Hand-over after the visit: folding crop-spraying quadcopter

The customer is a specialist maker of farm sprayers who sells through dealers. Growers with small, wet or steep plots can't get a tractor in. They want a battery quadcopter that one person can bring, fill and fly. He plans 400 a year at a middle price: cost matters, but not ahead of reliability.

**Flying**
- Carries 16 L (16 kg) of liquid.
- Weighs 24 kg ready to fly, battery in and tank empty.
- Flies 10 minutes on one pack, taking off full and spraying.
- Draws 5.9 kW at most in hover with a full tank. Each rotor lifts 200 N at its peak.
- Lands at 0.8 m/s with a full tank without damage.
- Holds its line to centimetres and its heading beside steel sheds, follows the crop's height, sees obstacles, sends the pilot a picture, and works after dusk.

**Room**
- Takes off from a 2.5 m square, rotors turning.
- Folds by hand, without tools and with the blades on, to 1,350 × 1,200 × 850 mm high for a pick-up. An arm must stay where it is left.

**Spraying**
- 3.5 L/min over a 4 m swath. The pressure side must stand 5 bar.
- Takes the flat-fan tips with a 15 mm flange that farms already stock. No dripping when shut off. The dose is measured.
- Filler opening at least 100 mm.

**Battery**
The dealers' pack is fixed: 51.8 V, 20 Ah, 300 A peak, 6 kg. Its case is 196 × 104 × 274 mm high, plus a handle. Each 104 mm side has an upright groove 35 mm wide and 12.5 mm deep, 22 mm off the middle, and one groove has a latch pocket. Pack and tank are changed in the field with gloves on.

**Life**
Crop chemicals, hosing down, dust and sun. Dealers must be able to change an arm or a motor with hand tools.

# The design

## What 16 litres asks of four rotors

My mass estimate is 27.5 kg with battery, so take-off is 43.5 kg, or 427 N. Each rotor hovers at 107 N. Four at 200 N give 1.87 times the weight, which leaves room for gusts.

The worst structural case is 200 N at a rotor. It puts 200 N × 0.58 m = 116 N m on the fold and 200 × 0.858 = 172 N m on a rear arm's root.

## Choices that shape the aircraft

| Choice | Taken | Alternative | Why it loses |
|---|---|---|---|
| Propeller | 900 mm | 1,200 mm, filling the 2.5 m square | blades 150 mm longer fold to about 1,400 mm; limit 1,350 |
| | | 864 mm | the motors alone take 5.9 kW in hover, with nothing left for pumps and electronics |
| | | 762 mm | hover power rises by 900/762, to 6.7 kW; limit 5.9 |
| Front folds | pins leaning 28° | upright pins | the arm swings back into the rear stub at its own height |
| | | arms hanging down | 580 mm from fold to rotor, but only 376 mm to the ground |
| Side members | closed 25 × 50 mm rails | open channel, same 1.5 mm wall | about 1,300 MPa in pure twist |
| Plates | aluminium | carbon laminate | lighter, but dearer to buy and cut; the missed weight now calls for it |

## Getting it into a pick-up

The rear arms swing forwards 155° on upright pins. The front arms go first, 105° backwards. Their leaning pins raise each rotor by about 568 × sin 28° + 14 = 281 mm, so they pass over the rear stubs. Long rear stubs put the rear folds 580 mm from their motors too, so one arm serves all four corners.

Folded size is about 1,260 × 1,090 × 760 mm. The rear blades and the knees of the rear legs set the length, the front nozzles the width, the raised front hubs the height. The tip of each lower front blade comes to rest over a shoulder of the tank. A dish 10 mm deep leaves it 12 mm there; a plain shoulder would leave 2.

Each joint has two 8 mm pins 60 mm apart. One is the hinge; the other is a ball lock pin that pulls out by hand. At full lift each pin passes 58 N m, a couple of 3.7 kN over 15.75 mm, so the tongue's bushes see 3,700 / (8 × 8.5) = 54 MPa. That calls for steel-backed bushes.

Four nested disc springs of 825 N press the tongue on a friction washer with 3.3 kN. I expect 9 N m of drag against 5.6 N m from a front arm's weight. The nut is set to that drag at assembly.

## A frame with a hole for the tank

The tank hangs through the frame on the centreline and the battery stands behind it, so the plates can't run through. Two side rails bridge the gap. A rear arm puts 144 N m of bending and 94 N m of twist into its rail. Twist alone gives 94,000 / (2 × 1,140 × 1.5) = 27 MPa in the closed wall. The window for the arm's leads is therefore short and round. With only one diagonal pair at full lift I estimate 163 MPa there, against a yield of 240; fatigue at its edge has yet to be worked out, and the rail tested.

The carbon tubes are 40 × 36 mm. The worst bare section is the rear stub, just outside its inner sleeve: 200 N × 822 mm / 2,161 mm³ = 76 MPa.

## Rotor, motor and blade

An outrunner drives each propeller directly, with no gearbox to seal.

| At one rotor | Needed | Available |
|---|---|---|
| Hover torque, front, tank full | 3.96 × (1 + 47/650) = 4.2 N m | 4.5 |
| Torque at 200 N | 3.96 × (3,960/2,900)² = 7.4 N m | 7.5 |
| Phase current | 7.4 / 0.095 = 78 A | 80 |
| Speed | 3,960 rpm | 100 × 51.8 = 5,180, unloaded |
| Push along the shaft | 200 N | about 1.2 kN, 6001 bearing |

A 92 g blade pulls 0.092 × 0.195 × 415² = 3.1 kN. Its 6 mm pivot screw is held over a 15.4 mm span and bends at 3,100 × (15.4 / 4 − 10 / 8) / 21.2 = 380 MPa, so it is grade 12.9.

## From tank to leaf

The 120 mm filler leans back, clear of the handle. Gloves get 47 to 55 mm under that handle. Tank and pack slide down guides until spring plungers catch. The tank's outlet has a funnel that finds a floating socket.

Two 12 V diaphragm pumps each feed one pair of arms through a two-channel flow meter. Under each motor hang a drip valve and two tips. Eight tips of 0.5 L/min give 4 L/min at 2 bar.

## Current, signals and hoses through the folds

Two 5 mm leads, a signal lead and an 8 mm hose run inside each arm. Rubber bell mouths guard them at the fold. A coil in the tube gives about 110 mm; the rear fold takes about 104. Both are estimates, so the pull on the leads must be checked at full fold.

In hover the motors draw 5,700 / 51.8 = 110 A. The plug carries 150 A, and 300 A for seconds. The power board is potted, with a plug for each arm.

The signals to the four motor controllers pass through a stop receiver on top of the flight controller. The pilot has a guarded button with a radio link of its own; pressed, it cuts all four signals, and the motors stop. Without it only the main radio could disarm them, or a hand that reaches between the rotors for the battery plug.

The two satellite aerials stand on the rear folds, about 645 mm apart, and give heading without a compass. Radars, camera and spot lamps hang under the nose.

Stators, magnet rings, motor controllers, pumps, valves, tips, latches, radars, aerials and the modules on the deck are bought.

## What each family is made of

| Pieces | Material | Process | What it asks of the shape |
|---|---|---|---|
| Frame plates | 6061-T6, 2.5 mm | laser | flat; jig-reamed dowel holes |
| Rails, posts | 6061-T6 | one extrusion, sawn | ribs that take the threads |
| Arm clamps, skids | 6063-T6 | extrusion, sawn | constant section |
| Hinge halves | 6061-T6 | sawn profile, milled | plan shape in the profile |
| Motor mounts | A380 | die casting, bored | draft, stock on the seats |
| Bells, carriers | 6061-T6 | turning | both bearings in one bore |
| Hub yokes | 7075-T6 | milling | two set-ups |
| Blades, legs, guides | PA6-GF30 | injection moulding | cored roots, ribbed channels |
| Covers; pod lenses | ASA; PC | injection moulding | even walls, draft |
| Tank | HDPE | rotomoulding | 3 mm wall, wide radii, 1.5 mm play at guides |
| Brackets, battery cage | 5052-H32 | laser and bend | bends round the sheet's own thickness |
| Liners, shoes | EPDM | rubber moulding | draft, open one way |

## Building and repairing it

Rails, clamps and stubs go on the bottom plates, then the power board and harness, then the top plates. Cage, electronics, pumps and sensors follow. Each arm arrives with its pod built. Leads are threaded, the hinge pin goes in, the nut sets the drag. Covers, landing gear, propellers, tank and battery come last.

To change an arm, a dealer lifts out the tank, takes off the front covers, unplugs the arm's leads and hose, pulls the lock pin, undoes the hinge nut and draws the hinge pin upward; at the rear the satellite aerial's base comes off first. A motor is held by four screws, which are reached once the pod cover and the controller are off. Its phase leads have no plugs and must be unsoldered.

## Check against the brief

| Target | Verdict |
|---|---|
| 16 L | met: about 19.8 L to the brim, by estimate |
| 24 kg | **missed**: about 27.5 kg; large motors and the aluminium frame cost it. 3.5 kg must come out, carbon plates first: their 0.6 L at 1.6 instead of 2.7 kg/L saves 0.7 kg, but they need bonded nuts in place of clinched ones, and insulation from the rails, which wet carbon corrodes. What that costs and where the other 2.8 kg can come from has to be worked out, and the buyer asked whether he takes the rest |
| 10 minutes | to be tested: 4,700 W mean × 0.17 h = 799 of 1,036 Wh |
| 5.9 kW hover | to be tested: 4 × 3.96 N m × 304 rad/s = 4.8 kW at the shafts, 5.7 at 85 % efficiency, and 5.8 with two 60 W pumps and about 40 W of electronics. Torque comes to 4.2 N m, of 4.5, in hover and to 7.4 N m, of 7.5, at 200 N. With margins this thin and the 85 % assumed, power and torque must be measured before the blade moulds are ordered |
| 200 N a rotor | to be tested: torque and current, 7.4 / 0.095 = 78 A of 80, suffice only narrowly; all four at once draw 4 × 7.4 × 415 / (0.85 × 51.8) = 279 A of the pack's 300, and more as its voltage sags, so the total must be measured and, if it passes 300, capped |
| 0.8 m/s landing | to be tested: at 1 m/s I estimate up to 95 MPa in the legs, of about 110 |
| Guidance, picture, night work | fitted; accuracy to be tested |
| 2.5 m square | met: 2,180 × 2,200 mm |
| One person | to be tested: 27.5 − 6 = 21.5 kg to lift into the pick-up, pack out |
| Folded size, no tools | met: 1,260 × 1,090 × 760 mm, of 1,350 × 1,200 × 850 |
| Arms stay put | to be tested |
| 3.5 L/min, dose measured | to be tested: 4 L/min by the tips' rating, but the pumps' flow at 2 bar isn't stated; the meter's range covers 2 L/min a channel, its accuracy isn't shown |
| 4 m swath, no drip | to be tested |
| 5 bar | to be tested: pumps rated 5, valves and splitters 10; the flow meter and the hoses have no stated rating |
| 15 mm tips, 100 mm filler | met; 120 mm |
| Pack fits, gloved exchange | fits as drawn, with 0.5 mm at each guide face; the tolerances of pack and guides have to be added up; gloved use to be tested |
| Chemicals, washing, sun | to be tested, above all the polycarbonate lenses |
| Hand-tool repair | arms to be tested; **missed** for motors, whose phase leads have no plugs; each lead needs an insulated 80 A plug, marked with its phase, as two swapped leads turn the rotor backwards; room for the plugs in the pod has to be found |
| Middle price | not costed; pieces, and moulds and dies spread over 400 a year, have to be priced |

Trade-offs I accept: with a full tank the centre of mass lies about 47 mm ahead of the rotors' centre, so the front motors work harder. The nozzles hang only 80 mm above the ground; whether that suits his growers' plots is a question for the buyer. No tie joins the skids, so the feet splay a little. Two hazards I don't accept yet. The stop button works in flight too, and the aircraft then falls: hence its guard. If its link is lost the motors run on, so the pilot tries the button before every take-off; a loss in flight still needs a warning to him. The buyer must be asked about both. The button's reach, and that it stops all four rotors, must be tested before the first flight.

## Held back by plugs, weight and the stop link

The model that follows has no phase plugs, no lighter frame and no warning of a lost stop link yet. All three hold up its release; the weight and the stop button also need the buyer's answer.

design.py (build123d, millimetres) builds the pieces and their assembly, and ends with product, the parts list, where each made piece names the folder of its shop programs. Part 1 of 4:

FILE: design.py
"""Folding crop-spraying quadcopter, 16 litres. +y is forward, +x starboard, the skids stand on z = 0."""

import functools
import math

from build123d import *


# ---- Axes
ARM_Z = 376  # height of the arms' centre lines
MOTOR_X, MOTOR_Y = 640, 650
FRONT_HEADING, REAR_HEADING = 33, -57  # the starboard arms, from +x
ARM_L = 580  # fold to rotor
FRONT_LEAN = 28  # the front pins lean, so that these arms rise over the rear ones
FRONT_FOLD, REAR_FOLD = 105.2, 155
BLADE_FOLD = 92.5
PROP_HEADINGS = (125, 57, 38, -23)  # front starboard, front port, rear starboard, rear port
PROP_R, PIVOT_R = 450, 42

# ---- Frame
PLATE_T = 2.5
RAIL_W, RAIL_H, RAIL_WALL, RAIL_RIB = 25, 50, 1.5, 7
RAIL_BAND = (4, 14)  # a thicker band in the inner wall takes the guides' screws
RAIL_X, RAIL_Y = 124.5, (-231, 240)
BELLY_Z = ARM_Z - RAIL_H / 2 - PLATE_T  # underside of the bottom plates
DECK_Z = ARM_Z + RAIL_H / 2 + PLATE_T  # top of the top plates
POST_L, POST_PITCH = 56, 30
STOP_NOSE = [(166.5, 301), (168, 290.5)]  # ends the front arm's fold
WELL_CORNER, WELL_CORNER_R = (104, 208), 18  # the front plates' inside corner round the tank, which carries the frame's twist
FRONT_PLATE = [(0, 530), (82, 530), (122, 496), (122, 410), (107, 396), (107, 352), (117, 346), (146, 296), *STOP_NOSE, (160, 262), (137, 240), (137, 150), (WELL_CORNER[0], 150), WELL_CORNER, (0, WELL_CORNER[1])]
REAR_PLATE = [(0, -88), (91, -88), (104, -75), (104, 120), (137, 120), (180, 113), (211, 66), (160, 31), (160, -90), (156, -96), (156, -194), (122, -249), (0, -249)]
BAY_W, BAY_Y = 202, (-229, -119)  # battery bay
RAIL_SCREWS_FRONT, RAIL_SCREWS_REAR = (162, 196, 228), (112, 98, 84, 60, 10, -50, -84)  # close together beside the rear clamp
CLAMP_L, CLAMP_W, CLAMP_GAP, CLAMP_PITCH = 42, 55, 1.5, (15, 47)
CLAMP_RING, CLAMP_COLUMN = 46, 9
CLAMP_KEY_X, DOWEL, DOWEL_SEAT = CLAMP_PITCH[0] / 2, (4, 10), 4.05  # a screw clocks the stub; dowels take the arm's moment into the plates
CLINCH = {3: (4.2, 6.3, 1.5), 4: (5.4, 7.9, 2)}  # self-clinching nuts: hole, body, height
FRONT_CLAMP, REAR_CLAMP = -52, -278  # middle of each clamp, along the arm from its fold
CAGE_T, CAGE_Z, CAGE_LIP, CAGE_SCREW_X = 1.5, 189, 20, (-70, 0, 70)
CROSS_L, CROSS_Y, CROSS_TAPS = 2 * RAIL_X - RAIL_W - 1, -106, (-88, -30, 30, 88)  # the cross rail between battery and tank
CROSS_HOLES = (25, (-66, -33, 0, 33, 66))  # lighten it: diameter, places
GUIDE_OUTLINE = [(7, RAIL_H / 2), (17, 7), (17, -64), (8, -73)]  # half width and height of a tongue that runs in a groove of the battery or tank
GUIDE_T, GUIDE_WALL, GUIDE_FLOOR, GUIDE_SEAT, GUIDE_BOSS, GUIDE_PITCH = 26, 2.2, 3, 4, 24, 18
GUIDE_Y = (-152, 85)  # off the battery's middle, which keys it; at the full tank's centre of mass
GUIDE_FACE = RAIL_X - RAIL_W / 2 - GUIDE_T
LATCH_Z, LATCH_D, LATCH_PIN, LATCH_TRAVEL, LATCH_HEX = 320, 16, 8, 8, (19, 8)  # index plunger M16 x 1.5
LATCH_RAMP = 20  # presses the pin back as the battery or tank goes in
RAIL_WINDOW, RAIL_WINDOW_R = (123, 42, 26), 12  # where the rear arm's leads leave the rail: y, length, height; short and round, as the rail twists here
RAIL_GROMMET = (19.5, 36, 6, 1.3, 2)  # spigot width, height and length, wall, flange
LEAD_SLOT = (-126, 50, 19)  # where the battery leads enter it: y, length, width
LEAD_SLOT_R, LINER_WALL, LINER_FLANGE = 6, 1.2, (2.5, 2)  # its corners, and the rubber liners in both
TANK_PADS = [(s * RAIL_X, y) for y in (-20, 179) for s in (1, -1)]
HATCH = (350, 104, 86)  # the power board comes out through it: y, width, length

# ---- Arms and folds
TUBE_D, TUBE_BORE = 40, 36
HINGE_T, HINGE_H, HINGE_BORE = 20, 43.5, 28
EAR_V, EAR_R, EAR_BLEND = 30, 9, 4.5
TONGUE_H, FORK_GAP, COLLAR_D, COLLAR_BLEND = 25, 28, 42.5, 6.5
FACE_BACK = 0.4  # each joint face stands back from the pins, so that only the rubber liners meet
FOLD_LINER = (30, 22.6, 4.4, 2.5)  # diameter, bore, length, radius of its mouth
FORK_RELIEF = (15.5, 16.5, 3.2)  # round the tongue's ears: depth, half width left, corner radius
LEAD_IN = 0.5  # chamfer on bores and seats
SPIGOT_D, SPIGOT_L = 35.8, 40  # 0.1 of bond line
CROSS_BOLT = 42  # from the fold's face
PIN_D, BUSH_D, BUSH_L, BUSH_FLANGE = 8, 10, 9.5, (15, 1)
EAR_BUSH = (12, 7, 15, 3)  # DIN 172: seat diameter and length, collar diameter and height
EAR_FACE = HINGE_H / 2 + EAR_BUSH[3]
BRAKE_T = (FORK_GAP - TONGUE_H) / 2  # the friction washer under the tongue
FOLD_SPRING, FOLD_SPRINGS, FOLD_SQUEEZE = (16, 8.2, 0.8, 1.2), 4, 0.3  # nested: 3.3 kN give 9 N m, against 5.6 N m of a front arm's weight
FOLD_WASHER = (16, 8.4, 1.6)  # ISO 7089
LOCK_GRIP, LOCK_TIP, LOCK_BALL, LOCK_OVER, LOCK_HANDLE = 50, 8, 3, 9.5, (22, 2.5, 17.5)  # ball lock pin 8 x 50; the handle's diameter, foot and top
LOCK_PUSH, BALL_TRAVEL, LOCK_PULL = 3, 1.1, 60
KEY_HOLE = 4.1  # takes the end of an M4 screw that clocks a tube
STUB_SLEEVE = (SPIGOT_D, 32, 60)  # bonded into the rear stub, where the clamp pries on it
AERIAL_SCREWS = [(-13, 22), (-13, -22)]
AERIAL_X, COAX_X, COAX_D, COAX_SLEEVE = -3, -8.5, 6, 9
AERIAL_Z, WHIP_Z = 71, -52  # seats of the two aerials, from the arm's centre line
FRONT_STUB, REAR_STUB = 56, 282
TUBE_END = -68  # the tube's end in the pod, from the rotor
COLLAR_AT, COLLAR_BORE = -203, 39  # stretched on
COLLAR_LUG, COLLAR_TURN = (14, 9, 40), 35  # length, thickness, reach; it leans toward the tank
AERIAL_LUG = 4.5
SIGHT_D = 6  # over each pin

# ---- Pods: x runs outward along the arm, from the rotor's axis
POD_OUTLINE = [(-66, 27), (-22, 50), (36, 50), (72, 21)]
POD_TOP, POD_DECK, POD_WALL, POD_DRAFT = 27, 3.5, 2.5, 2
COVER_TOP = [(-66, 27), (-22, 50), (36, 50), (62, 19)]
COVER_FLOOR = [(-65, 19), (-20, 31), (30, 31), (54, 14)]
COVER_DEPTH, COVER_WALL = 31, 2
COVER_SCREWS = [(x, s * y) for x, y in ((44, 26), (-36, 30)) for s in (1, -1)]
SLEEVE_D, SLEEVE_X = 49, (-133, -61)
SLEEVE_BLEND = (-84, 53)  # the sleeve flares into the pod: from x, to this diameter
POD_KEY_X = -77  # a screw through sleeve and tube keeps the rotor upright
LUG_X, LUG_W, LUG_Z, SLIT = (-129, -93), 18, -33.5, 2
LUG_SLOT = 5  # cast between the two halves of the lug
PINCH_X, PINCH_Z, PINCH_SEAT = (-120, -102), -28, 8
LENS_X, LENS_T, LENS_TOP = 38, 2.5, 23
LAMP_X, LAMP_Z, LAMP_BOARD, LAMP_PITCH = 55, 15, (20, 38), 30
ESC, ESC_Z, ESC_EAR_Z, ESC_PITCH = (46, 58, 14), 22.5, 17, 70
ESC_STOCK, MOTOR_SINK = 0.5, 0.2  # the controller lies on a faced, unpainted pad, with the motor screws sunk below it
PHASE_HOLE = (-44, 14)  # x, diameter
STALK_X, STALK_PITCH = 14, 33

# ---- Motors
BELL_D, BELL_Z, BELL_RIM, BELL_TOP, BELL_ROOF = 128, 30, 67, 71, 65
BELL_FLAT = 46  # the flat on top, under the hub
BELL_POCKET = (32, 20, 2.2)  # a ring milled out under the roof: radius, width, depth
VENTS, VENT_Z, VENT_H, VENT_ARC, VENT_CUTTER = 18, 59, 3.5, 7, 12
MAGNET_Z, MAGNET_H, MAGNET_BORE, YOKE_D = 34, 16, 112, 124
STATOR_D, STATOR_BORE, STATOR_Z, STATOR_H, SLOTS = 111, 36, 36, 12, 36
MOTOR_PCD = 48
HUB_SCREWS = [(sx * 12.5, sy * 14.5) for sx in (1, -1) for sy in (1, -1)]
SHAFT_D, BEARING_D, BEARING_W = 12, 28, 8  # bearing 6001
BEARING_Z = (POD_TOP, 51)
SHAFT_HEAD, SHAFT_SEAT, SHAFT_END = (16, 3), 13, 24
CARRIER_D, CARRIER_TOP = 57, 61
BEARING_SPACER, SHAFT_SPACER = (27.8, 24, BEARING_Z[1] - BEARING_Z[0] - BEARING_W), (17, 12.2, BELL_ROOF - BEARING_Z[1] - BEARING_W)
HUB_D, HUB_W, HUB_Z = 50, 22, (77, 82)
HUB_OPENINGS = [*[((0, s * 16), 12) for s in (1, -1)], *[((s * 19, 0), 11) for s in (1, -1)]]  # place, diameter
PILLAR_X, PILLAR_L = 20, 8
BLADE_EYE, BLADE_ROOT, THRUST_T, TOP_PLATE_T = 35, 10, 1, 4
BLADE_PAD = (21, 11)  # the eye runs out into the blade as a pad: where it ends, and its diameter there
EYE_WALL, EYE_WEB = 4, 4.4  # the eye is cored along its load path, between two hoops of full height
BLADE_SLEEVE = (14, 6.1, BLADE_ROOT)  # knurled and moulded in
DISC_SPRING, SPRING_GAP = (12.5, 6.2, 0.35, 0.8), 1.15  # DIN 2093 C; a pair in this gap presses with 130 N
BLADE_Z = HUB_Z[1] + THRUST_T + BLADE_ROOT / 2
TOP_PLATE_Z = BLADE_Z + BLADE_ROOT / 2 + THRUST_T
PIVOT_D, PIVOT_L = 6, 20
# along the blade from its pivot; leading and trailing edge across; their heights; thickness; height of the edges' lands
BLADE_ROWS = [(4, 16.5, -16.5, 0, 0, 5.2, 5), (30, 20, -20, 1, -2, 5, 3.6), (60, 23, -32, 4, -9, 4.5, 1), (92, 27, -45, 6, -17, 4.5, 0.9),
              (200, 22, -35, 5, -7, 4.2, 0.9), (300, 17, -25, 4, -2.5, 3.4, 0.9), (PROP_R - PIVOT_R, 12, -17, 3, -0.5, 2.2, 0.9)]

# ---- Nozzle stalks: heights from the underside of the pod
ROOT_D, ROOT_L, ROOT_FLANGE, ROOT_CUP = 24, 63, (42, 5), 22
STALK_D, STALK_WALL, STALK_Z = 16, 3, (-38, -112)
STALK_GROOVE, HOSE_GRIP = (14, 3, -45), 12  # diameter, width and lower flank of the groove for the root's ring; depth of a push-in socket
VALVE_Z, VALVE_COLLAR, VALVE_SCREW = (-98, -174), 21, 7  # the cross screw, up from the tube's end
FORK_Z, FORK_SPREAD, FORK_REACH = -214, 38, 44
NOZZLE_THREAD, NOZZLE_GRIP = 20, 11
CAP_D, CAP_L, CAP_WINGS = 30, 18, 50
TIP_FLANGE, TIP_SEAL = (15, 2), 1.6  # the usual flat-fan tip
TIP_TURN = 60  # each 80 degree fan stays on its own side of the stalk, and 15 degrees below the horizon

# ---- Covers
SHELL_WALL, SHELL_DRAFT, PANE_T = 2, 2, 2
CANOPY_RIM = [(0, 590), (44, 581), (86, 560), (150, 516), (168, 452), (183, 370), (190, 300), (190, 222), (138, 275), (0, 275)]
ROOF_X = (0, 90, 106, 140, 200)
ROOF_ROWS = [(215, 560, 555, 524, 513, 486), (280, 557, 552, 521, 508, 472), (340, 548, 542, 516, 499, 452), (400, 528, 520, 502, 479, 422),
             (460, 496, 484, 473, 446, 384), (520, 451, 434, 425, 402, 352), (560, 413, 395, 387, 366, 325), (600, 366, 350, 343, 325, 295)]
CREST = [(408, 39, 1), (430, 41, 8), (453, 43, 15), (490, 41, 11), (525, 39.5, 6), (556, 38, 1)]  # y, x of the ridge, width
CANOPY_DIMPLE = (137, 510)
CHEEK = [(56, 574.5, 357), (85, 558, 398), (34, 574, 381)]  # the facet between headlamp and nose
ARM_NOTCH = [(402, BELLY_Z), (392, 398), (352, 421), (302, 431), (266, 431), (256, DECK_Z)]  # y, z
HEADLAMP, LAMP_H, LAMP_SILL = (CANOPY_RIM[2], CANOPY_RIM[3]), 48, (20, 12)  # the sill's height at its inner and outer end
LAMP_WINDOW = [(33, -4), (32.6, LAMP_SILL[0]), (20, LAMP_H), (-29, LAMP_H), (-32.5, 30), (-33, -4)]  # toward the nose, up
CANOPY_BOSSES, CANOPY_FOOT = [(66, 519), (-66, 519)], [(45, 264), (-45, 264)]
CHIN_BACK, CHIN_Z = 434, 316
CHIN_FLOOR = [(0, 564), (40, 557), (78, 541), (133, 504), (147, 456), (149, 444), (0, 444)]
CHIN_SCREWS = [(s * x, y) for x, y in ((100, 470), (45, 505)) for s in (1, -1)]
CHIN_DRAIN, CHIN_DRAIN_D = (40, 546), 5  # one on each side of its floor lets rain and rinse water out
TAIL_RIM = [(0, -110), (166, -110), (163, -200), (126, -261), (0, -261)]
TAIL_BROW = [(0, -113), (163, -113), (160, -199), (130, -249), (0, -249)]
TAIL_Z, TAIL_EDGE = (349, 431), 7
TAIL_SEAM = (-190, 2, 0.6)  # across the top: y, width, depth
TAIL_LAMP = (86, 26, 400)  # width, height, centre
TAIL_BOSSES = [(s * x, y) for x, y in ((147, -135), (108, -239)) for s in (1, -1)]
LEAD_HOLE = (RAIL_X, -138)

# ---- Tank
TANK_WALL, TANK_R, PAD_H = 3, 12, 8
TANK_Z = DECK_Z + PAD_H
TANK_PLAY = 1.5  # to each guide, for the scatter of rotomoulding
TIP_DISH = ((154, 166, 544), 50)  # sunk 10 mm into each shoulder, under the tip of a folded front blade: centre, radius
GRIP_Z, BROW = 529, [(110, 238), (0, 148)]  # the top is sunk under the handle for a gloved hand, behind a chevron
NECK_TOP, NECK_LEAN = (0, -56, 598), 35  # middle of the cap's top
NECK_D, NECK_THREAD, NECK_PITCH, FILLER_D = 148, 140, 3, 120
FILLER_CAP = (146, 24, 3)  # diameter, height, wall
WELL_W, WELL_Y, WELL_Z = 196, (-84, 204), 262  # the part that hangs through the frame
OUTLET_Y, OUTLET_D, OUTLET_SEAL = 150, 22, 1.6  # the seal as squeezed
OUTLET_L, OUTLET_THREAD = 26, 12  # below the tank
SOCKET_BOSS, SOCKET_FLOAT, SOCKET_PORT = (23, 27), 15, 14  # diameter and height of its boss; size of its rubber mounts; its ports below the flange
FUNNEL = (32, 44, 39)  # the outlet's nut: diameters of neck and rim, length
NECK_SEAT, NECK_OPENING, THREAD_RELIEF = 28, 126, 5  # where the neck ring is welded on, below the cap's top
NECK_LIP, CAP_SEAL = 5, (NECK_THREAD + 0.4, FILLER_D + 2, 2.5)  # the lip below the cap's top; the seal

# ---- Landing gear
SKID_W, SKID_H, SKID_WALL, SKID_OVER, SHOE_WALL, SHOE_L = 44, 20, 1.2, 24, 3, 54
RIVET_NUT = (7, 12, 10, 1)  # M5: hole, length, head diameter and thickness
SOLE_Z = SHOE_WALL + SKID_H
LEG_TOPS = {"front": (92, 370), "rear": (RAIL_X, -208)}
# below the frame; outward; away from the middle; width; depth
LEG_ROWS = [(0, 2, 0, 54, 60), (165, 75, 179, 54, 44), (BELLY_Z - SOLE_Z, 105, 100, 25, 28)]
LEG_WALLS = [(0.5, 4.4), (85, 2.6), (LEG_ROWS[1][0], 4.5), (245, 2.4), (LEG_ROWS[2][0] - 0.5, 2.4)]  # below the frame; thickest at the top and the knee
LEG_TRUSS = [(30, 63, 96, 130, 163), (167, 215, 262)]  # ribs zigzag from flank to flank, so that the channel does not twist
LEG_FACE, LEG_RIB, KNEE_RIB, LEG_PAD, LEG_DRAFT = 3.6, 1.5, 2.2, 4, 0.6
LEG_PLATE, LEG_PLATE_X = (37, 42, 4, 6), 4  # spreads the screws' pull under the top pad: width, length, thickness, corner; its offset

# ---- Battery
BATTERY, BATTERY_Y = (196, 104, 274), -174
BATTERY_FOOT, BATTERY_PLAY, BATTERY_PAD = (13, 26), 0.5, (16, 70, 2)  # how far its foot tapers, over which height; play to the guides; the pads under it
BATTERY_Z = CAGE_Z + CAGE_T + BATTERY_PAD[2]
PLUG_AT = (BATTERY[0] / 2, -208, 453)

# ---- Spray gear under the frame
BRACKET_T = 2
PUMP_WEB, PUMP_FLOOR, PUMP_WIDTH = 210, 238, 198  # the bracket's back face, the top of its floor
PUMP_AT, PUMP_PITCH, PUMP_PAD = (29, 242, 290), 72, 3
PAD_SIZE = (43, PUMP_PITCH + 14, 5)
PUMP_HEAD_PITCH, PUMP_HEAD_SEAT = 34, -22
PUMP_BRACKET_SCREWS = [(x, 226) for x in (-90, -60, 60, 90)]
METER_Y, METER_SCREWS = 234, [(12, 241), (-12, 241)]
REGULATOR_AT, REGULATOR_PITCH = (30, 312), 57

# ---- Sensors under the chin
SENSOR_WEB, SENSOR_FOOT = 424, 170
SENSOR_SCREWS = [(-40, 410), (40, 410)]
RADAR, RADAR_Z, RADAR_PITCH = (120, 26, 52), 258, 80
BAR, BAR_Z, BAR_WALL = (224, 20, 30), 198, 1.5
BAR_SPACER = (12, 9, BAR[1] - 2 * BAR_WALL - 0.2)  # inside the bar at each bolt
BAR_SPARE = (21, 9, 4)  # two spare holes in its face: x, z, diameter
SPOT_X, SPOT_D, SPOT_L, EAR_X = 96, 31, 36, 57
HEIGHT_RADAR_Y, HEIGHT_RADAR_PITCH = 400, 50

# ---- Electronics
BOARD_T, VARNISH, STANDOFF = 1.6, 0.05, 8
POWER_BOARD, POWER_Y, POWER_PITCH = (100, 76), 372, (90, 30)
ARM_SOCKETS, AUX_SOCKETS = (35.5, -35.5, 12.5, -12.5), (-33, -11, 11, 33)  # x of the sockets on its rear and front edges
BATTERY_PADS = [(40, 0), (24, 0)]  # plus, minus
CAPACITORS, CAPACITOR_PITCH, FUSE_Y = [(-25.5, 0), (-9.5, 0)], 5, 21
TRAY_WALL, TRAY_ROOM, TRAY_BOSS, POTTING_Z = 1.2, 1, (9.2, 6.8), (-2.5, BOARD_T + 3.2)  # the board lies in a tray, under resin
LEAD_PLUG, SOLDER_CUP, LEAD_PLUG_AT = (12, 8, 30), 7, (310, 382)  # one in each battery lead, under the hatch; it passes the grommets: y, z
LEAD_D, XT90, XT30 = 5.6, (10.9, 12, 3.8), (5, 8, 1.9)  # hole for a battery lead; pitch of a socket's pins, their distance from the edge, their holes
HUB_BOARD, HUB_Y, HUB_PITCH = (70, 46), 486, (62, 38)
HUB_SOCKETS = {"supply": (-29, 6), "flight controller": (26, -8), "Radio": (29, 6), "Satellite receiver": (-28.3, -7), "radar": (5.5, -7), "height radar": (-5.5, -7), "flow meter": (-15.5, -7), "tail lamp": (0, -16),
               **{f"{lamp} {side}": (side * x, -16) for lamp, x in (("headlamp", 18), ("spot lamp", 9)) for side in (1, -1)}}
MODULE_PAD = 2
MODULES = {"Flight controller": ((0, 420), (72, 48, 16)), "Radio": ((76, 440), (46, 62, 22)), "Satellite receiver": ((-76, 440), (44, 58, 14)),
           "Power module": ((-70, 372), (32, 44, 14)), "Controller supply": ((70, 372), (30, 44, 12))}
STOP_RECEIVER, STOP_Z = (72, 48, 14), DECK_Z + 2 * MODULE_PAD + MODULES["Flight controller"][1][2]  # it rides on the flight controller
BELLY_HOLE, NOSE_HOLE = (0, 300), (0, 454)  # ways for leads through the front plates
VIDEO_X, VIDEO_RISER = 5, (15, NOSE_HOLE[1] - 3)  # where the camera's lead leaves the radar's back, and rises through the deck


# ================================================================ Helpers

UP, DOWN = (Align.CENTER, Align.CENTER, Align.MIN), (Align.CENTER, Align.CENTER, Align.MAX)


def tan(degrees):
    return math.tan(math.radians(degrees))


def both_sides(half):
    """A plan that is symmetric about x = 0, from its starboard half."""
    return [*half, *[(-x, y) for x, y in reversed(half) if x]]


def both_flanks(half):
    """A plan that is symmetric about y = 0."""
    return [*half, *[(x, -y) for x, y in reversed(half) if y]]


def grid_outline(width, length):
    return both_sides([(width / 2, length / 2), (width / 2, -length / 2)])


def corners(points):
    """The points of a closed outline at which it really turns."""
    ring = [Vector(p) for p in points]
    return [(p.X, p.Y) for o, p, q in zip([ring[-1], *ring], ring, [*ring[1:], ring[0]]) if abs((p - o).cross(q - p).Z) > 1e-6]


def inset(points, by):
    """A closed outline with every side moved inward."""
    ring = [Vector(p) for p in corners(points)]
    way = math.copysign(1, sum(p.cross(q).Z for p, q in zip(ring, [*ring[1:], ring[0]])))
    moved = []
    for o, p, q in zip([ring[-1], *ring], ring, [*ring[1:], ring[0]]):
        a, b = (Vector(0, 0, way).cross(side.normalized()) for side in (p - o, q - p))
        moved.append(p + (a + b) * (by / (1 + a.dot(b))))
    return [(p.X, p.Y) for p in moved]


def outline(points, radius=0, on=Plane.XY):
    """A face with these corners, rounded."""
    face = Face(Wire.make_polygon([(*p, 0) for p in corners(points)]))
    return on * (face.fillet_2d(radius, face.vertices()) if radius else face)


def tub(*levels, radius=0):
    """A solid with straight sides through level outlines (z, points)."""
    return Solid.make_loft([outline(points, radius, Plane.XY.offset(z)).outer_wire() for z, points in levels], ruled=True)


def drafted(points, z0, z1, draft, radius=0):
    """A prism that narrows from z0 toward z1."""
    return tub((z0, points), (z1, inset(points, abs(z1 - z0) * tan(draft))), radius=radius)


def peg(at, d, z0, z1, draft=1):
    """A boss or core pin, d across at z0, that widens toward z1 (narrows, with a negative draft)."""
    length, base = abs(z1 - z0), Plane((*at, z0), z_dir=(0, 0, z1 - z0))
    return Solid.make_cone(d / 2, d / 2 + length * tan(draft), length, base) if draft else Solid.make_cylinder(d / 2, length, base)


def rod(start, end, d):
    start, end = Vector(start), Vector(end)
    return Solid.make_cylinder(d / 2, (end - start).length, Plane(start, z_dir=end - start))


def bore(start, end, d, ends=1):
    """A hole with a lead-in chamfer at its start, or at both ends."""
    start, end = Vector(start), Vector(end)
    cones = [Solid.make_cone(d / 2 + LEAD_IN, d / 2, LEAD_IN, Plane(a, z_dir=b - a)) for a, b in ((start, end), (end, start))[:ends]]
    return rod(start, end, d).fuse(*cones)


def block(xs, ys, zs):
    return Solid.make_box(*(abs(b - a) for a, b in (xs, ys, zs)), Plane((min(xs), min(ys), min(zs))))


def across(points, x0, x1):
    """A side profile (y, z) drawn out along x."""
    return Solid.extrude(outline(points, on=Plane.YZ.offset(x0)), (x1 - x0, 0, 0))


def along(points, y0, y1):
    """A front profile (x, z) drawn out along y."""
    return Solid.extrude(outline(points, on=Plane.XZ.offset(-y0)), (0, y1 - y0, 0))


def turned(profile):
    """A solid of revolution about z from (radius, z) corners."""
    with BuildPart() as part:
        with BuildSketch(Plane.XZ):
            Polygon(*profile, align=None)
        revolve(axis=Axis.Z)
    return part.part


def ring_of(count, pcd, start=45):
    return [(pcd / 2 * math.cos(a), pcd / 2 * math.sin(a)) for a in (math.radians(start + 360 * k / count) for k in range(count))]


def sides(points):
    return [(s * x, y) for x, y in points for s in (1, -1)]


# ================================================================ Covers


@functools.cache
def roof(wall=0.0):
    """The canopy's top: a ridged band between two shoulders, falling to the nose."""
    wires = []
    for k, (y, *heights) in enumerate(ROOF_ROWS):
        before, after = ROOF_ROWS[max(k - 1, 0)], ROOF_ROWS[min(k + 1, len(ROOF_ROWS) - 1)]
        steep = math.hypot(1, (after[1] - before[1]) / (after[0] - before[0]))
        section = both_sides([*zip(ROOF_X, heights), (ROOF_X[-1], 250)])
        wires.append(Wire.make_polygon([(x, y, z) for x, z in inset(section, wall * steep)]))
    return Solid.make_loft(wires)


def canopy_walls(wall=0.0, below=0.0):
    rim = inset(both_sides(CANOPY_RIM), wall - below * tan(SHELL_DRAFT))
    return drafted(rim, BELLY_Z - below, 570, SHELL_DRAFT, radius=max(4 - wall, 1.5))


@functools.cache
def canopy_skin(wall=0.0):
    with BuildPart() as skin:
        add(canopy_walls(wall, below=2 * bool(wall)) & roof(wall))
        for side in (1, -1):
            a, b, c = (Vector(side * x, y, z) for x, y, z in CHEEK)
            with Locations(Plane((a + b + c) / 3, z_dir=(c - a).cross(b - a) * side).offset(-wall)):
                Cylinder(70, 30, align=UP, mode=Mode.SUBTRACT)
    return skin.part


def arm_notch():
    """Lets the frame through and the front arms out."""
    low, front = BELLY_Z - 10, ARM_NOTCH[0][0] + 2
    with BuildPart() as notch:
        add(block((-100, 100), (100, 300), (low, DECK_Z)))
        add([across([(front, low), *ARM_NOTCH, (100, DECK_Z), (100, low)], s * 72, s * 300) for s in (1, -1)])
    return notch.part


def headlamp_plane(side):
    """On the canopy's facet that holds a headlamp: at the rim, x along it, z outward."""
    a, b = (Vector(side * x, y, BELLY_Z) for x, y in HEADLAMP)
    run = (a - b).normalized() * side
    out = run.cross(Vector(0, 0, 1))
    return Plane((a + b) / 2, x_dir=run, z_dir=out + Vector(0, 0, tan(SHELL_DRAFT)))


def headlamp_window(side):
    return Solid.extrude(outline([(side * x, y) for x, y in LAMP_WINDOW], on=headlamp_plane(side).offset(-3)), headlamp_plane(side).z_dir * 11)


def headlamp_sill(side):
    """Stands up from the chin, and closes the window below the lamp."""
    plane, (inner, outer) = headlamp_plane(side), LAMP_SILL
    foot = [(side * s * 32.5, y, 0) for s, y in ((1, 0), (-1, 0), (-1, 1.9), (1, 1.9))]
    top = [(side * s * 32.2, y, inner if s > 0 else outer) for s, y in ((1, 0.6), (-1, 0.6), (-1, 1.7), (1, 1.7))]
    return Plane(plane.origin, x_dir=plane.x_dir, z_dir=(0, 0, 1)).location * Solid.make_loft([Wire.make_polygon(foot), Wire.make_polygon(top)], ruled=True)


def roof_height(x, y):
    return max(p.Z for p, _ in roof().find_intersection_points(Axis((x, y, 0), (0, 0, 1))))


def crest(side):
    """A dart on the nose: a low ridge, steep on its inner side."""
    sections = [[(x - 0.2 * w - 0.5, y, roof_height(x, y) - 1), (x, y, roof_height(x, y) + 0.26 * w - 0.4), (x + w + 0.5, y, roof_height(x + w, y) - 1)] for y, x, w in CREST]
    return Solid.make_loft([Wire.make_polygon([(side * x, y, z) for x, y, z in section]) for section in sections])


def make_canopy():
    with BuildPart() as canopy:
        add([canopy_skin(), crest(1), crest(-1)])
        add([peg(at, 3, 400, 430) - roof(0.8) for at in sides([CANOPY_DIMPLE])], mode=Mode.SUBTRACT)
        add(drafted([(-62, 255), (62, 255), (62, 279), (-62, 279)], DECK_Z - 1, DECK_Z + SHELL_WALL, 2, radius=3))  # foot
        add(canopy_skin(SHELL_WALL), mode=Mode.SUBTRACT)
        add([arm_notch(), headlamp_window(1), headlamp_window(-1)], mode=Mode.SUBTRACT)
        for at in CANOPY_BOSSES:
            add(peg(at, 7, DECK_Z, 470, 0.5) & roof(SHELL_WALL / 2))
            add(peg(at, 2.8, DECK_Z, DECK_Z + 29, -0.5), mode=Mode.SUBTRACT)
        add([peg(at, 4.5, DECK_Z, DECK_Z + 5) for at in CANOPY_FOOT], mode=Mode.SUBTRACT)
    return canopy.part


def chin_rim():
    (x0, y0), (x1, y1) = CANOPY_RIM[4:6]
    return both_sides([*CANOPY_RIM[:5], (x0 + (x1 - x0) * (CHIN_BACK - y0) / (y1 - y0), CHIN_BACK), (0, CHIN_BACK)])


def chin_skin(wall=0.0):
    levels = [(CHIN_Z + wall, inset(both_sides(CHIN_FLOOR), wall * 0.4)), (BELLY_Z, inset(chin_rim(), wall * 1.3))]
    return tub(*levels, *[(BELLY_Z + 2, levels[1][1])] * bool(wall), radius=4)


def make_chin():
    with BuildPart() as chin:
        add(chin_skin())
        add(chin_skin(SHELL_WALL), mode=Mode.SUBTRACT)
        add(block((-5, 5), (CHIN_BACK, CHIN_BACK + 2), (BELLY_Z - 2.8, BELLY_Z)))  # pad for the gate
        add([headlamp_sill(1), headlamp_sill(-1), *[peg(at, 13, BELLY_Z, CHIN_Z + 1) for at in CHIN_SCREWS]])
        add([peg(at, 8.5, BELLY_Z - SHELL_WALL, CHIN_Z - 1) for at in CHIN_SCREWS], mode=Mode.SUBTRACT)
        add([peg(at, 4.5, BELLY_Z, CHIN_Z) for at in CHIN_SCREWS], mode=Mode.SUBTRACT)
        add([peg(at, CHIN_DRAIN_D, CHIN_Z, CHIN_Z + SHELL_WALL, 0) for at in sides([CHIN_DRAIN])], mode=Mode.SUBTRACT)
    return chin.part


def tail_skin(wall=0.0):
    low, high = TAIL_Z
    rim, brow = inset(both_sides(TAIL_RIM), wall), inset(both_sides(TAIL_BROW), wall)
    levels = [(low, rim), (high - TAIL_EDGE, brow), (high - wall, inset(brow, TAIL_EDGE - 0.6 * wall))]
    return tub(*[(low - 2, rim)] * bool(wall), *levels, radius=9 - wall)


def tail_notch():
    return across([(-124, TAIL_Z[0] - 10), (-120, DECK_Z + 4), (0, DECK_Z + 4), (0, TAIL_Z[0] - 10)], -300, 300)


def tail_bay():
    return drafted([(-BAY_W / 2 - 3, BAY_Y[0] - 3), (BAY_W / 2 + 3, BAY_Y[0] - 3), (BAY_W / 2 + 3, -60), (-BAY_W / 2 - 3, -60)], DECK_Z, TAIL_Z[1] + 1, 1, radius=6)


def tail_lamp_plane():
    """On the tail's back, in the middle of its lamp, z outward."""
    slope = (TAIL_BROW[-1][1] - TAIL_RIM[-1][1]) / (TAIL_Z[1] - TAIL_EDGE - TAIL_Z[0])
    return Plane((0, TAIL_RIM[-1][1] + slope * (TAIL_LAMP[2] - TAIL_Z[0]), TAIL_LAMP[2]), x_dir=(1, 0, 0), z_dir=(0, -1, slope))


def tail_window():
    w, h, z = TAIL_LAMP
    y = tail_lamp_plane().origin.Y
    return Solid.extrude(outline([(-w / 2, z - h / 2), (w / 2, z - h / 2), (w / 2, z + h / 2), (-w / 2, z + h / 2)], 5, Plane.XZ.offset(-y - 6)), (0, -60, 0))


def make_tail():
    with BuildPart() as tail:
        add(tail_skin())
        add([tail_skin(SHELL_WALL), tail_notch(), tail_bay(), tail_window()], mode=Mode.SUBTRACT)
        add([peg(at, 7, DECK_Z, TAIL_Z[1] - 1, 0.5) & tail_skin(SHELL_WALL / 2) for at in TAIL_BOSSES])
        add([peg(at, 2.8, DECK_Z, TAIL_Z[1] - 4, -0.5) for at in TAIL_BOSSES], mode=Mode.SUBTRACT)
        y, width, depth = TAIL_SEAM
        add(across([(y - width, TAIL_Z[1] + depth), (y, TAIL_Z[1] - depth), (y + width, TAIL_Z[1] + depth)], -200, 200), mode=Mode.SUBTRACT)
        add(peg(LEAD_HOLE, 25, TAIL_Z[1] - 5, TAIL_Z[1] + 1, 0), mode=Mode.SUBTRACT)
    return tail.part


# ================================================================ Tank


def neck_plane(down=0.0):
    """Square to the filler, so far below the cap's top."""
    return Plane(NECK_TOP, x_dir=(1, 0, 0), z_dir=(0, -math.sin(math.radians(NECK_LEAN)), math.cos(math.radians(NECK_LEAN)))).offset(-down)


def rounded(plan, side, front, radius):
    """A body from its plan, side view and front view, all edges rounded."""
    with BuildPart() as part:
        add(Solid.extrude(outline(inset(both_sides(plan), radius), on=Plane.XY.offset(150)), (0, 0, 550)))
        add(across(inset(side, radius), -250, 250), mode=Mode.INTERSECT)
        add(along(inset(both_sides(front), radius), -200, 350), mode=Mode.INTERSECT)
        offset(amount=radius, kind=Kind.ARC)
    return part.part


def handle():
    """A bar from the neck that turns down into the tank's front."""
    side = [(-11, 588), (28, 615), (176, 606), (230, 574), (240, 515), (178, 515), (182, 576), (72, 584), (20, 548)]
    return rounded([(0, -25), (17, -25), (17, 300), (0, 300)], side, [(0, 700), (17, 700), (17, 400), (0, 400)], 9)


def guide_way(side, y, play, wall=0.0):
    """The groove for a bay guide, with a ramp at its foot and a pocket for the latch's pin"""
    floor, knee, half, round_off = GUIDE_FACE - play, LATCH_Z - 13, GUIDE_OUTLINE[1][0] + play - 0.3, 3
    front = [(floor - 50 * tan(LATCH_RAMP), knee - 50), (floor, knee), (floor, DECK_Z), (floor + 20, DECK_Z + 1), (floor + 20, knee - 50)]
    plan = both_flanks([(floor + x, half + x * tan(2)) for x in (-30, 30)])
    with BuildPart() as way:
        add(along(inset(front, round_off), -50, 50))
        add(drafted(inset(plan, round_off), 200, 450, 0), mode=Mode.INTERSECT)
        offset(amount=round_off + wall, kind=Kind.ARC)
        add(latch_pocket(floor, play, wall))
    return Pos(0, y, 0) * Rot(0, 0, 90 - 90 * side) * way.part


def latch_pocket(floor, play, wall=0.0):
    pocket = peg((0, LATCH_Z), LATCH_PIN + 1 + 2 * (play + wall), floor - LATCH_TRAVEL - play - wall, floor + 1, 2)
    return Plane.YZ.location * pocket.fillet(play + 1 + wall, pocket.faces().sort_by(Axis.Z)[0].edges())


@functools.cache
def tank_body():
    side = [(-106, TANK_Z), (272, TANK_Z), (272, 522), (-40, 522), (-106, 482)]
    shoulders = [(0, 560), (40, 548), (186, 488), (186, TANK_Z), (0, TANK_Z)]
    half, r = WELL_W / 2, NECK_D / 2
    with BuildPart() as tank:
        add(rounded([(0, 271), (135, 271), (186, 219), (186, 122), (150, 58), (0, 58)], side, shoulders, TANK_R))
        add(rounded([(0, 200), (167, 200), (165, -80), (142, -106), (0, -106)], side, shoulders, TANK_R))
        add(rounded([(0, 250), (103, 250), (103, -100), (0, -100)], [(-100, 440), (250, 440), (250, 560), (0, 560), (-100, 490)],
                    [(0, GRIP_Z), (99, GRIP_Z - 1.5), (103, 512), (103, 440), (0, 440)], TANK_R))
        add(rounded([(0, 271), (110, 271), *BROW], [(100, 440), (280, 440), (280, 570), (100, 570)], [(0, 556), (93, 550), (106, 520), (106, 440), (0, 440)], TANK_R))
        add(rounded([(0, WELL_Y[1]), (half, WELL_Y[1]), (half, WELL_Y[0]), (0, WELL_Y[0])],
                    [(WELL_Y[0], 460), (WELL_Y[1], 460), (WELL_Y[1], WELL_Z), (OUTLET_Y - 50, WELL_Z), (WELL_Y[0], 362)],
                    [(0, 460), (half, 460), (half, 295), (40, WELL_Z), (0, WELL_Z)], TANK_R))
        add(handle())
        add(neck_plane(NECK_SEAT).location * turned([(0, 0), (r - 3, 0), (r, -3), (r, -116), (0, -116)]))
    return tank.part


def tip_dishes(wall=0.0):
    """Room over the shoulders for the tips of the folded front blades."""
    at, r = TIP_DISH
    return [Pos(s * at[0], *at[1:]) * Rot(90, 0, 0) * Solid.make_sphere(r + wall) for s in (1, -1)]


def tank_skin():
    return tank_body().cut(*[guide_way(s, GUIDE_Y[1], TANK_PLAY) for s in (1, -1)], *tip_dishes())


def tank_room():
    return tank_body().solid().offset_3d([], -TANK_WALL, kind=Kind.ARC).cut(*[guide_way(s, GUIDE_Y[1], TANK_PLAY, TANK_WALL) for s in (1, -1)], *tip_dishes(TANK_WALL))


def make_tank():
    with BuildPart() as tank:
        add(tank_skin())
        add(tank_room(), mode=Mode.SUBTRACT)
        add(neck_plane(NECK_SEAT).location * peg((0, 0), NECK_OPENING, 1, -TANK_WALL - 1, 0), mode=Mode.SUBTRACT)
        add(peg((0, OUTLET_Y), OUTLET_D, WELL_Z - 1, WELL_Z + 6, 0), mode=Mode.SUBTRACT)
    return tank.part


RING_FLANGE = 3 - NECK_SEAT
RING_PROFILE = [(FILLER_D / 2, -NECK_LIP), (NECK_THREAD / 2 - 2, -NECK_LIP), (NECK_THREAD / 2, -NECK_LIP - 2), (NECK_THREAD / 2, RING_FLANGE + THREAD_RELIEF), (NECK_THREAD / 2 - 2, RING_FLANGE + THREAD_RELIEF),
                (NECK_THREAD / 2 - 2, RING_FLANGE), (FILLER_CAP[0] / 2, RING_FLANGE), (FILLER_CAP[0] / 2, -NECK_SEAT), (NECK_OPENING / 2 - 0.1, -NECK_SEAT),
                (NECK_OPENING / 2 - 0.1, -NECK_SEAT - 4.5), (NECK_OPENING / 2 - 0.6, -NECK_SEAT - 5), (FILLER_D / 2, -NECK_SEAT - 5)]


def make_neck_ring():
    """Carries the filler's thread; spin-welded into the tank"""
    return turned(RING_PROFILE)


FUNNEL_OUTSIDE = [(FUNNEL[0] / 2, 0), (FUNNEL[0] / 2, 2 - OUTLET_L), (FUNNEL[1] / 2, 6 - FUNNEL[2]), (FUNNEL[1] / 2, -FUNNEL[2])]
FUNNEL_INSIDE = [(FUNNEL[1] / 2 - 2, -FUNNEL[2]), (SOCKET_BOSS[0] / 2 + 0.3, -OUTLET_L - 1), (SOCKET_BOSS[0] / 2 + 0.3, -OUTLET_THREAD)]


def make_outlet_nut():
    """Its funnel guards the spigot, and centres the socket from 8 mm off before the spigot enters"""
    return turned([*FUNNEL_OUTSIDE, *FUNNEL_INSIDE, (OUTLET_D / 2, -OUTLET_THREAD), (OUTLET_D / 2, 0)])


# ================================================================ Landing gear


def leg_section(drop, wall=0.0, hand=1, past=0.0):
    """The leg's level section so far below the frame: a faceted channel, open toward the middle of the aircraft."""
    a, b = LEG_ROWS[:2] if drop <= LEG_ROWS[1][0] else LEG_ROWS[1:]
    _, x, y, w, d = (p + (q - p) * (drop - a[0]) / (b[0] - a[0]) for p, q in zip(a, b))
    face = min(wall, LEG_FACE) * math.hypot(1, (b[2] - a[2]) / (b[0] - a[0])) * 0.9
    half = [(w / 2 - wall, -d / 2 - past), (w / 2 - 1 - wall, 0.2 * d - face / 2), (0.34 * w - 0.6 * wall, d / 2 - face)]
    return -drop, [(hand * x + u, y + v) for u, v in both_sides(half)]


def leg_rib(start, end, thickness, hand):
    """From one flank to the other; each end is (depth below the frame, flank)."""
    a, b = (Vector(*max(leg_section(drop, hand=hand)[1], key=lambda p: flank * hand * p[0]), -drop) for drop, flank in (start, end))
    a, b, normal = a - (b - a) * 0.03, b + (b - a) * 0.03, (b - a).cross(Vector(0, 1, 0)).normalized()
    rims = [[p + Vector(0, y, 0) + normal * s * (thickness / 2 + y * tan(LEG_DRAFT)) for p, s in ((a, 1), (b, 1), (b, -1), (a, -1))] for y in (-10, 70)]
    return Solid.make_loft([Wire.make_polygon(rim) for rim in rims], ruled=True)


def leg_bays(hand):
    """The rooms between the pads and the ribs, open at the back."""
    knee, sole, reach = LEG_ROWS[1][0], LEG_ROWS[2][0], 250
    back_top, back_low = (min(y for _, y in leg_section(d)[1]) for d in (LEG_PAD, sole - LEG_PAD))
    pads = [*[(y, -pad_at(y - back_top)) for y in (-reach / 5, reach)], *[(y, pad_at(y - back_low) - sole) for y in (reach, -reach / 5)]]
    ribs = [leg_rib((a + 2, (-1) ** n), (b - 2, -((-1) ** n)), LEG_RIB, hand) for run in LEG_TRUSS for n, (a, b) in enumerate(zip(run, run[1:]))]
    with BuildPart() as bays:
        add(tub(*[leg_section(drop, wall, hand, past=3) for drop, wall in LEG_WALLS]))
        add(across(pads, -reach, reach), mode=Mode.INTERSECT)
        for rib in [*ribs, leg_rib((knee, 1), (knee, -1), KNEE_RIB, hand)]:
            add(rib, mode=Mode.SUBTRACT)
    return bays.solids()


def leg_holes(hand):
    sole = -LEG_ROWS[2][0]
    return [*(peg((0, s * POST_PITCH / 2), 5.5, 0, -8, 0) for s in (1, -1)), peg(sole_screw(hand), 5.5, sole, sole + 8, 0), peg(sole_screw(hand), RIVET_NUT[2] + 0.6, sole, sole + RIVET_NUT[3], 0)]


def leg_body(hand):
    with BuildPart() as leg:
        add(tub(*[leg_section(row[0], hand=hand) for row in LEG_ROWS]))
        add([*leg_bays(hand), *leg_holes(hand)], mode=Mode.SUBTRACT)
        add(block((-5, 5), (-LEG_ROWS[0][4] / 2, 4 - LEG_ROWS[0][4] / 2), (-3, 0)))  # pad for the gate
    return leg.part


def pad_at(depth):
    """How thick a leg's pad is, so far in from its open side."""
    return LEG_PAD - 0.3 + (depth + 20) * tan(LEG_DRAFT)


def sole_screw(hand):
    return hand * LEG_ROWS[2][1], LEG_ROWS[2][2] - 3


def make_leg_a():
    return leg_body(1)


def make_leg_b():
    return leg_body(-1)


def make_leg_plate():
    width, length, thickness, corner = LEG_PLATE
    with BuildPart() as plate:
        with BuildSketch():
            with Locations((LEG_PLATE_X, 0)):
                RectangleRounded(width, length, corner)
            with GridLocations(0, POST_PITCH, 1, 2):
                Circle(2.75, mode=Mode.SUBTRACT)
        extrude(amount=thickness)
    return plate.part


def skid_ends():
    """The starboard skid's two screws, front and rear."""
    (x, y), (fx, fy), (rx, ry) = sole_screw(1), LEG_TOPS["front"], LEG_TOPS["rear"]
    return Vector(fx + x, fy + y), Vector(rx + x, ry - y)


SKID_PITCH = (skid_ends()[0] - skid_ends()[1]).length
SKID_SECTION = both_sides([(15, SKID_H), (SKID_W / 2, 13), (SKID_W / 2, 3), (19, 0)])
SKID_VOID = inset(SKID_SECTION, SKID_WALL)


def make_skid():
    with BuildPart() as skid:
        with BuildSketch(Plane.XZ):
            add(outline(SKID_SECTION))
            add(outline(SKID_VOID), mode=Mode.SUBTRACT)
        extrude(amount=SKID_PITCH / 2 + SKID_OVER, both=True)
        add([peg((0, s * SKID_PITCH / 2), RIVET_NUT[0], SKID_H, SKID_H - 8, 0) for s in (1, -1)], mode=Mode.SUBTRACT)
    return skid.part


def shoe_room():
    """The skid's end, and a slot round the leg."""
    return [tub((-1, inset(SKID_SECTION, 0.1)), (SHOE_L - SHOE_WALL, inset(SKID_SECTION, 0.6))), drafted(grid_outline(30, 16), -1, SHOE_L - 7, 0.6).moved(Pos(0, SKID_H + 4, 0))]


def make_shoe():
    """Pushed on a skid's end, along z."""
    rim = [(-27, -SHOE_WALL), (27, -SHOE_WALL), (27, SKID_H + SHOE_WALL), (-27, SKID_H + SHOE_WALL)]
    with BuildPart() as shoe:
        add(tub((0, rim), (SHOE_L - 2, inset(rim, 0.5)), (SHOE_L, inset(rim, 2)), radius=3))
        add(shoe_room(), mode=Mode.SUBTRACT)
    return shoe.part

# ================================================================ Propellers


def aerofoil(row, hand):
    x, lead, trail, z_lead, z_trail, thick, land = row
    shape = [(0, 0), (0.04, 0.42), (0.14, 0.8), (0.33, 1), (0.6, 0.8), (0.85, 0.36), (1, 0)]  # along the chord, of the thickness
    upper = 0.5 if row is BLADE_ROWS[0] else 0.8
    faces = [[Vector(x, hand * (lead + (trail - lead) * s), z_lead + (z_trail - z_lead) * s + way * (land / 2 + share * (thick - land) * t)) for s, t in shape]
             for way, share in ((1, upper), (-1, 1 - upper))]
    steps = [0, 0.07, 0.18, 0.36, 0.61, 0.85, 1]
    return Wire([*(Edge.make_spline(f, parameters=steps) for f in faces), *(Edge.make_line(faces[0][k], faces[1][k]) for k in (0, -1))])


def blade_pad(wall=0.0):
    (reach, end), r = BLADE_PAD, BLADE_EYE / 2
    lean = math.asin((r - end / 2) / reach)
    with BuildSketch() as pad:
        Circle(r - wall)
        with Locations((reach, 0)):
            Circle(end / 2 - wall)
        Polygon(*both_flanks([(x + q * math.sin(lean), q * math.cos(lean)) for x, q in ((reach, end / 2 - wall), (0, r - wall))]), align=None)
    return pad.sketch


def blade_body(hand):
    with BuildPart() as blade:
        with BuildSketch():
            add(blade_pad())
            with Locations((0.3 - BLADE_EYE / 2, 0)):
                Rectangle(BLADE_EYE, BLADE_EYE, align=(Align.MAX, Align.CENTER), mode=Mode.SUBTRACT)  # a flat for the gate
        extrude(amount=BLADE_ROOT / 2, both=True, taper=1)
        add(Solid.make_loft([aerofoil(row, hand) for row in BLADE_ROWS], ruled=True))
        for face in (Plane.XY, -Plane.XY):
            with BuildSketch(face.offset(-BLADE_ROOT / 2)):
                add(blade_pad(EYE_WALL))
                Circle(BLADE_SLEEVE[0] / 2 + EYE_WALL, mode=Mode.SUBTRACT)
            extrude(amount=(BLADE_ROOT - EYE_WEB) / 2, taper=1, mode=Mode.SUBTRACT)
        Cylinder(BLADE_SLEEVE[0] / 2, BLADE_ROOT, mode=Mode.SUBTRACT)
    return blade.part


def make_blade_sleeve():
    return sleeve(*BLADE_SLEEVE)


def make_blade_ccw():
    return blade_body(1)


def make_blade_cw():
    return blade_body(-1)


# ================================================================ Pods


def pod_skin(wall=0.0):
    top = POD_TOP - POD_DECK * wall / POD_WALL
    return drafted(inset(both_flanks(POD_OUTLINE), wall), 0, top, POD_DRAFT, radius=8 - wall)


def pod_nose(wide=0.0):
    """The opening in the mount's skirt that the lens fills."""
    return drafted([(LENS_X - wide, -70), (100, -70), (100, 70), (LENS_X - wide, 70)], -1, POD_TOP - POD_DECK, 1)


SLIT_PATH, SLIT_SAW = [(-172, -42), (-102, -42)], 50  # x, z of the saw that slits the sleeve, and its diameter


def slit_saw():
    with BuildPart() as saw:
        with BuildSketch(Plane.XZ):
            SlotArc(Edge.make_line(*SLIT_PATH), SLIT_SAW)
        extrude(amount=SLIT / 2, both=True)
    return saw.part


BOSS_THREAD = 7


def pod_bosses():
    """Under the deck: where, and down to which height."""
    return [*[(at, LENS_T if at[0] > 0 else 0) for at in COVER_SCREWS], *[((0, s * ESC_PITCH / 2), ESC_EAR_Z) for s in (1, -1)], *[((LAMP_X, s * LAMP_PITCH / 2), LAMP_Z) for s in (1, -1)]]


def mount_casting():
    x0, x1 = SLEEVE_X
    with BuildPart() as mount:
        add(pod_skin())
        add(rod((x0, 0, 0), (x1, 0, 0), SLEEVE_D))
        wall = POD_OUTLINE[0][0] + POD_WALL
        flare = turned([(0, SLEEVE_BLEND[0] - 2), (SLEEVE_D / 2 - 0.2, SLEEVE_BLEND[0] - 2), (SLEEVE_BLEND[1] / 2, wall), (0, wall)])
        add((Rot(0, 90, 0) * flare) & block((x0, 0), (-30, 30), (0, 30)))
        add([pod_skin(POD_WALL), pod_nose(), along([(wall, 0), (0, 0), (0, -30), (wall - 30 * tan(1), -30)], -30, 30)], mode=Mode.SUBTRACT)
        add(drafted([(LUG_X[0], -LUG_W / 2), (LUG_X[1], -LUG_W / 2), (LUG_X[1], LUG_W / 2), (LUG_X[0], LUG_W / 2)], -20, LUG_Z, 2, radius=2))
        add(across([(-LUG_SLOT / 2 - 0.2, LUG_Z), (0.2 - LUG_SLOT / 2, -SLEEVE_D / 2), (LUG_SLOT / 2 - 0.2, -SLEEVE_D / 2), (LUG_SLOT / 2 + 0.2, LUG_Z)], LUG_X[0] - 1, LUG_X[1] + 1), mode=Mode.SUBTRACT)
        add([peg(at, 6.5, z, POD_TOP - 2, 1.5) for at, z in pod_bosses()])
        add(drafted(grid_outline(*ESC[:2]), ESC_Z - ESC_STOCK, POD_TOP - 2, -3, radius=4))
        add(peg((PHASE_HOLE[0], 0), PHASE_HOLE[1], POD_TOP, POD_TOP - POD_DECK - 1, 3), mode=Mode.SUBTRACT)
        add([sleeve_core(), peg((0, 0), BEARING_D - 4, POD_TOP + 1, ESC_Z - 1, 3)], mode=Mode.SUBTRACT)
    return mount.part


def sleeve_core():
    """The cored bore, with stock for boring, and the way on for the leads."""
    x0, x1 = SLEEVE_X
    r = TUBE_D / 2
    return Rot(0, 90, 0) * turned([(0, x0), (r - 0.3, x0), (r - 1.3, TUBE_END - 0.5), (17, TUBE_END - 0.5), (16.8, x1), (0, x1)])


def make_motor_mount():
    with BuildPart() as mount:
        add(mount_casting())
        add(bore((SLEEVE_X[0], 0, 0), (TUBE_END, 0, 0), TUBE_D + 0.04), mode=Mode.SUBTRACT)
        add(slit_saw(), mode=Mode.SUBTRACT)
        for x in PINCH_X:
            add(rod((x, -20, PINCH_Z), (x, 0, PINCH_Z), 4), mode=Mode.SUBTRACT)  # M4
            add(rod((x, 0, PINCH_Z), (x, 20, PINCH_Z), 4.5), mode=Mode.SUBTRACT)
            add(rod((x, PINCH_SEAT, PINCH_Z), (x, 30, PINCH_Z), 8), mode=Mode.SUBTRACT)
        add(case(ESC[0] + 1, ESC[1] + 1, ESC_STOCK, 3, ESC_Z - ESC_STOCK), mode=Mode.SUBTRACT)
        with Locations(Pos(0, 0, ESC_Z) * Rot(180, 0, 0)), PolarLocations(MOTOR_PCD / 2, 4, 45):
            CounterSinkHole(2.25, 4.5 + MOTOR_SINK, POD_TOP - ESC_Z, 90)
        add(peg((POD_KEY_X, 0), 4, 0, -30, 0), mode=Mode.SUBTRACT)  # M4
        add([peg(at, 3, z, z + BOSS_THREAD, 0) for at, z in pod_bosses()], mode=Mode.SUBTRACT)  # M3
    return mount.part


def cover_skin(wall=0.0):
    top, floor = inset(both_flanks(COVER_TOP), wall * 1.1), inset(both_flanks(COVER_FLOOR), wall * 0.7)
    return tub((wall - COVER_DEPTH, floor), (0, top), *[(2, top)] * bool(wall), radius=8 - wall)


def cover_notch():
    return rod((-90, 0, 0), (-55, 0, 0), SLEEVE_D + 0.6)


STALK_SCREWS = [(STALK_X + s * STALK_PITCH / 2, 0) for s in (1, -1)]


def make_pod_cover():
    with BuildPart() as cover:
        add(cover_skin())
        add([cover_skin(COVER_WALL), cover_notch()], mode=Mode.SUBTRACT)
        add([peg(at, 10, 0, -COVER_DEPTH) & cover_skin() for at in COVER_SCREWS])
        add([peg(at, 6.2, -COVER_WALL, -COVER_DEPTH - 1) for at in COVER_SCREWS], mode=Mode.SUBTRACT)
        add([peg(at, 3.4, 0, -5, 0) for at in COVER_SCREWS], mode=Mode.SUBTRACT)
        add([peg(at, d, -COVER_DEPTH - 1, -COVER_DEPTH + 3, 0) for at, d in [((STALK_X, 0), 14), *[(at, 3.4) for at in STALK_SCREWS]]], mode=Mode.SUBTRACT)
    return cover.part


def lens_skin(wall=0.0):
    """Wider at its rim than at its floor."""
    floor = inset(both_flanks(POD_OUTLINE), wall - LENS_T - 0.3)
    return tub((wall, floor), (LENS_TOP + wall, inset(floor, -0.6)), radius=10.8 - wall)


def make_pod_lens():
    with BuildPart() as lens:
        add(lens_skin())
        add(lens_skin(LENS_T), mode=Mode.SUBTRACT)
        add(across([(-70, -1), (70, -1), (70, 30), (-70, 30)], 0, 100), mode=Mode.INTERSECT)
        add(along([(LENS_X + 0.3, -1), (100, -1), (100, 30), (LENS_X + 1.2, 30)], -70, 70), mode=Mode.INTERSECT)
        add([peg(at, 3.4, -1, 4, 0) for at in COVER_SCREWS[:2]], mode=Mode.SUBTRACT)
    return lens.part


def make_lamp_board():
    with BuildPart() as board:
        with BuildSketch():
            RectangleRounded(*LAMP_BOARD, 2)
            with GridLocations(0, LAMP_PITCH, 1, 2):
                Circle(1.6, mode=Mode.SUBTRACT)
        extrude(amount=BOARD_T)
    return board.part


# ================================================================ Motors and hubs

CARRIER_PROFILE = [(BEARING_D / 2 + 0.5, POD_TOP), (CARRIER_D / 2 - 0.5, POD_TOP), (CARRIER_D / 2, POD_TOP + 0.5), (CARRIER_D / 2, STATOR_Z), (STATOR_BORE / 2 - 0.02, STATOR_Z),
                   (STATOR_BORE / 2 - 0.02, CARRIER_TOP - 1), (STATOR_BORE / 2 - 1, CARRIER_TOP), (12.5, CARRIER_TOP), (12.5, BEARING_Z[1] + BEARING_W),
                   (BEARING_D / 2, BEARING_Z[1] + BEARING_W), (BEARING_D / 2, POD_TOP + 0.5)]
BELL_PROFILE = [(YOKE_D / 2 + 0.5, BELL_Z), (BELL_D / 2 - 0.4, BELL_Z), (BELL_D / 2, BELL_Z + 0.4), (BELL_D / 2, BELL_RIM - 1.5), (BELL_D / 2 - 1.5, BELL_RIM), (BELL_FLAT / 2, BELL_TOP),
                (SHAFT_SEAT / 2, BELL_TOP), (SHAFT_SEAT / 2, BELL_ROOF), (YOKE_D / 2 - 0.6, BELL_ROOF), (YOKE_D / 2 - 0.6, MAGNET_Z + MAGNET_H), (YOKE_D / 2 + 0.03, MAGNET_Z + MAGNET_H), (YOKE_D / 2 + 0.03, BELL_Z + 0.5)]
CLIP_12 = (11.5, 1, 1.1)  # DIN 471: groove diameter, ring thickness, groove width
VENT_PATH = BELL_D / 2 + VENT_CUTTER / 2 - 3.6  # radius on which the slot cutter runs


def make_stator_carrier():
    with BuildPart() as carrier:
        add(turned(CARRIER_PROFILE))
        with Locations((0, 0, STATOR_Z)), PolarLocations(MOTOR_PCD / 2, 4, 45):
            Hole(2)  # M4
    return carrier.part


def make_bearing_spacer():
    return sleeve(*BEARING_SPACER)


def make_shaft_spacer():
    return sleeve(*SHAFT_SPACER)
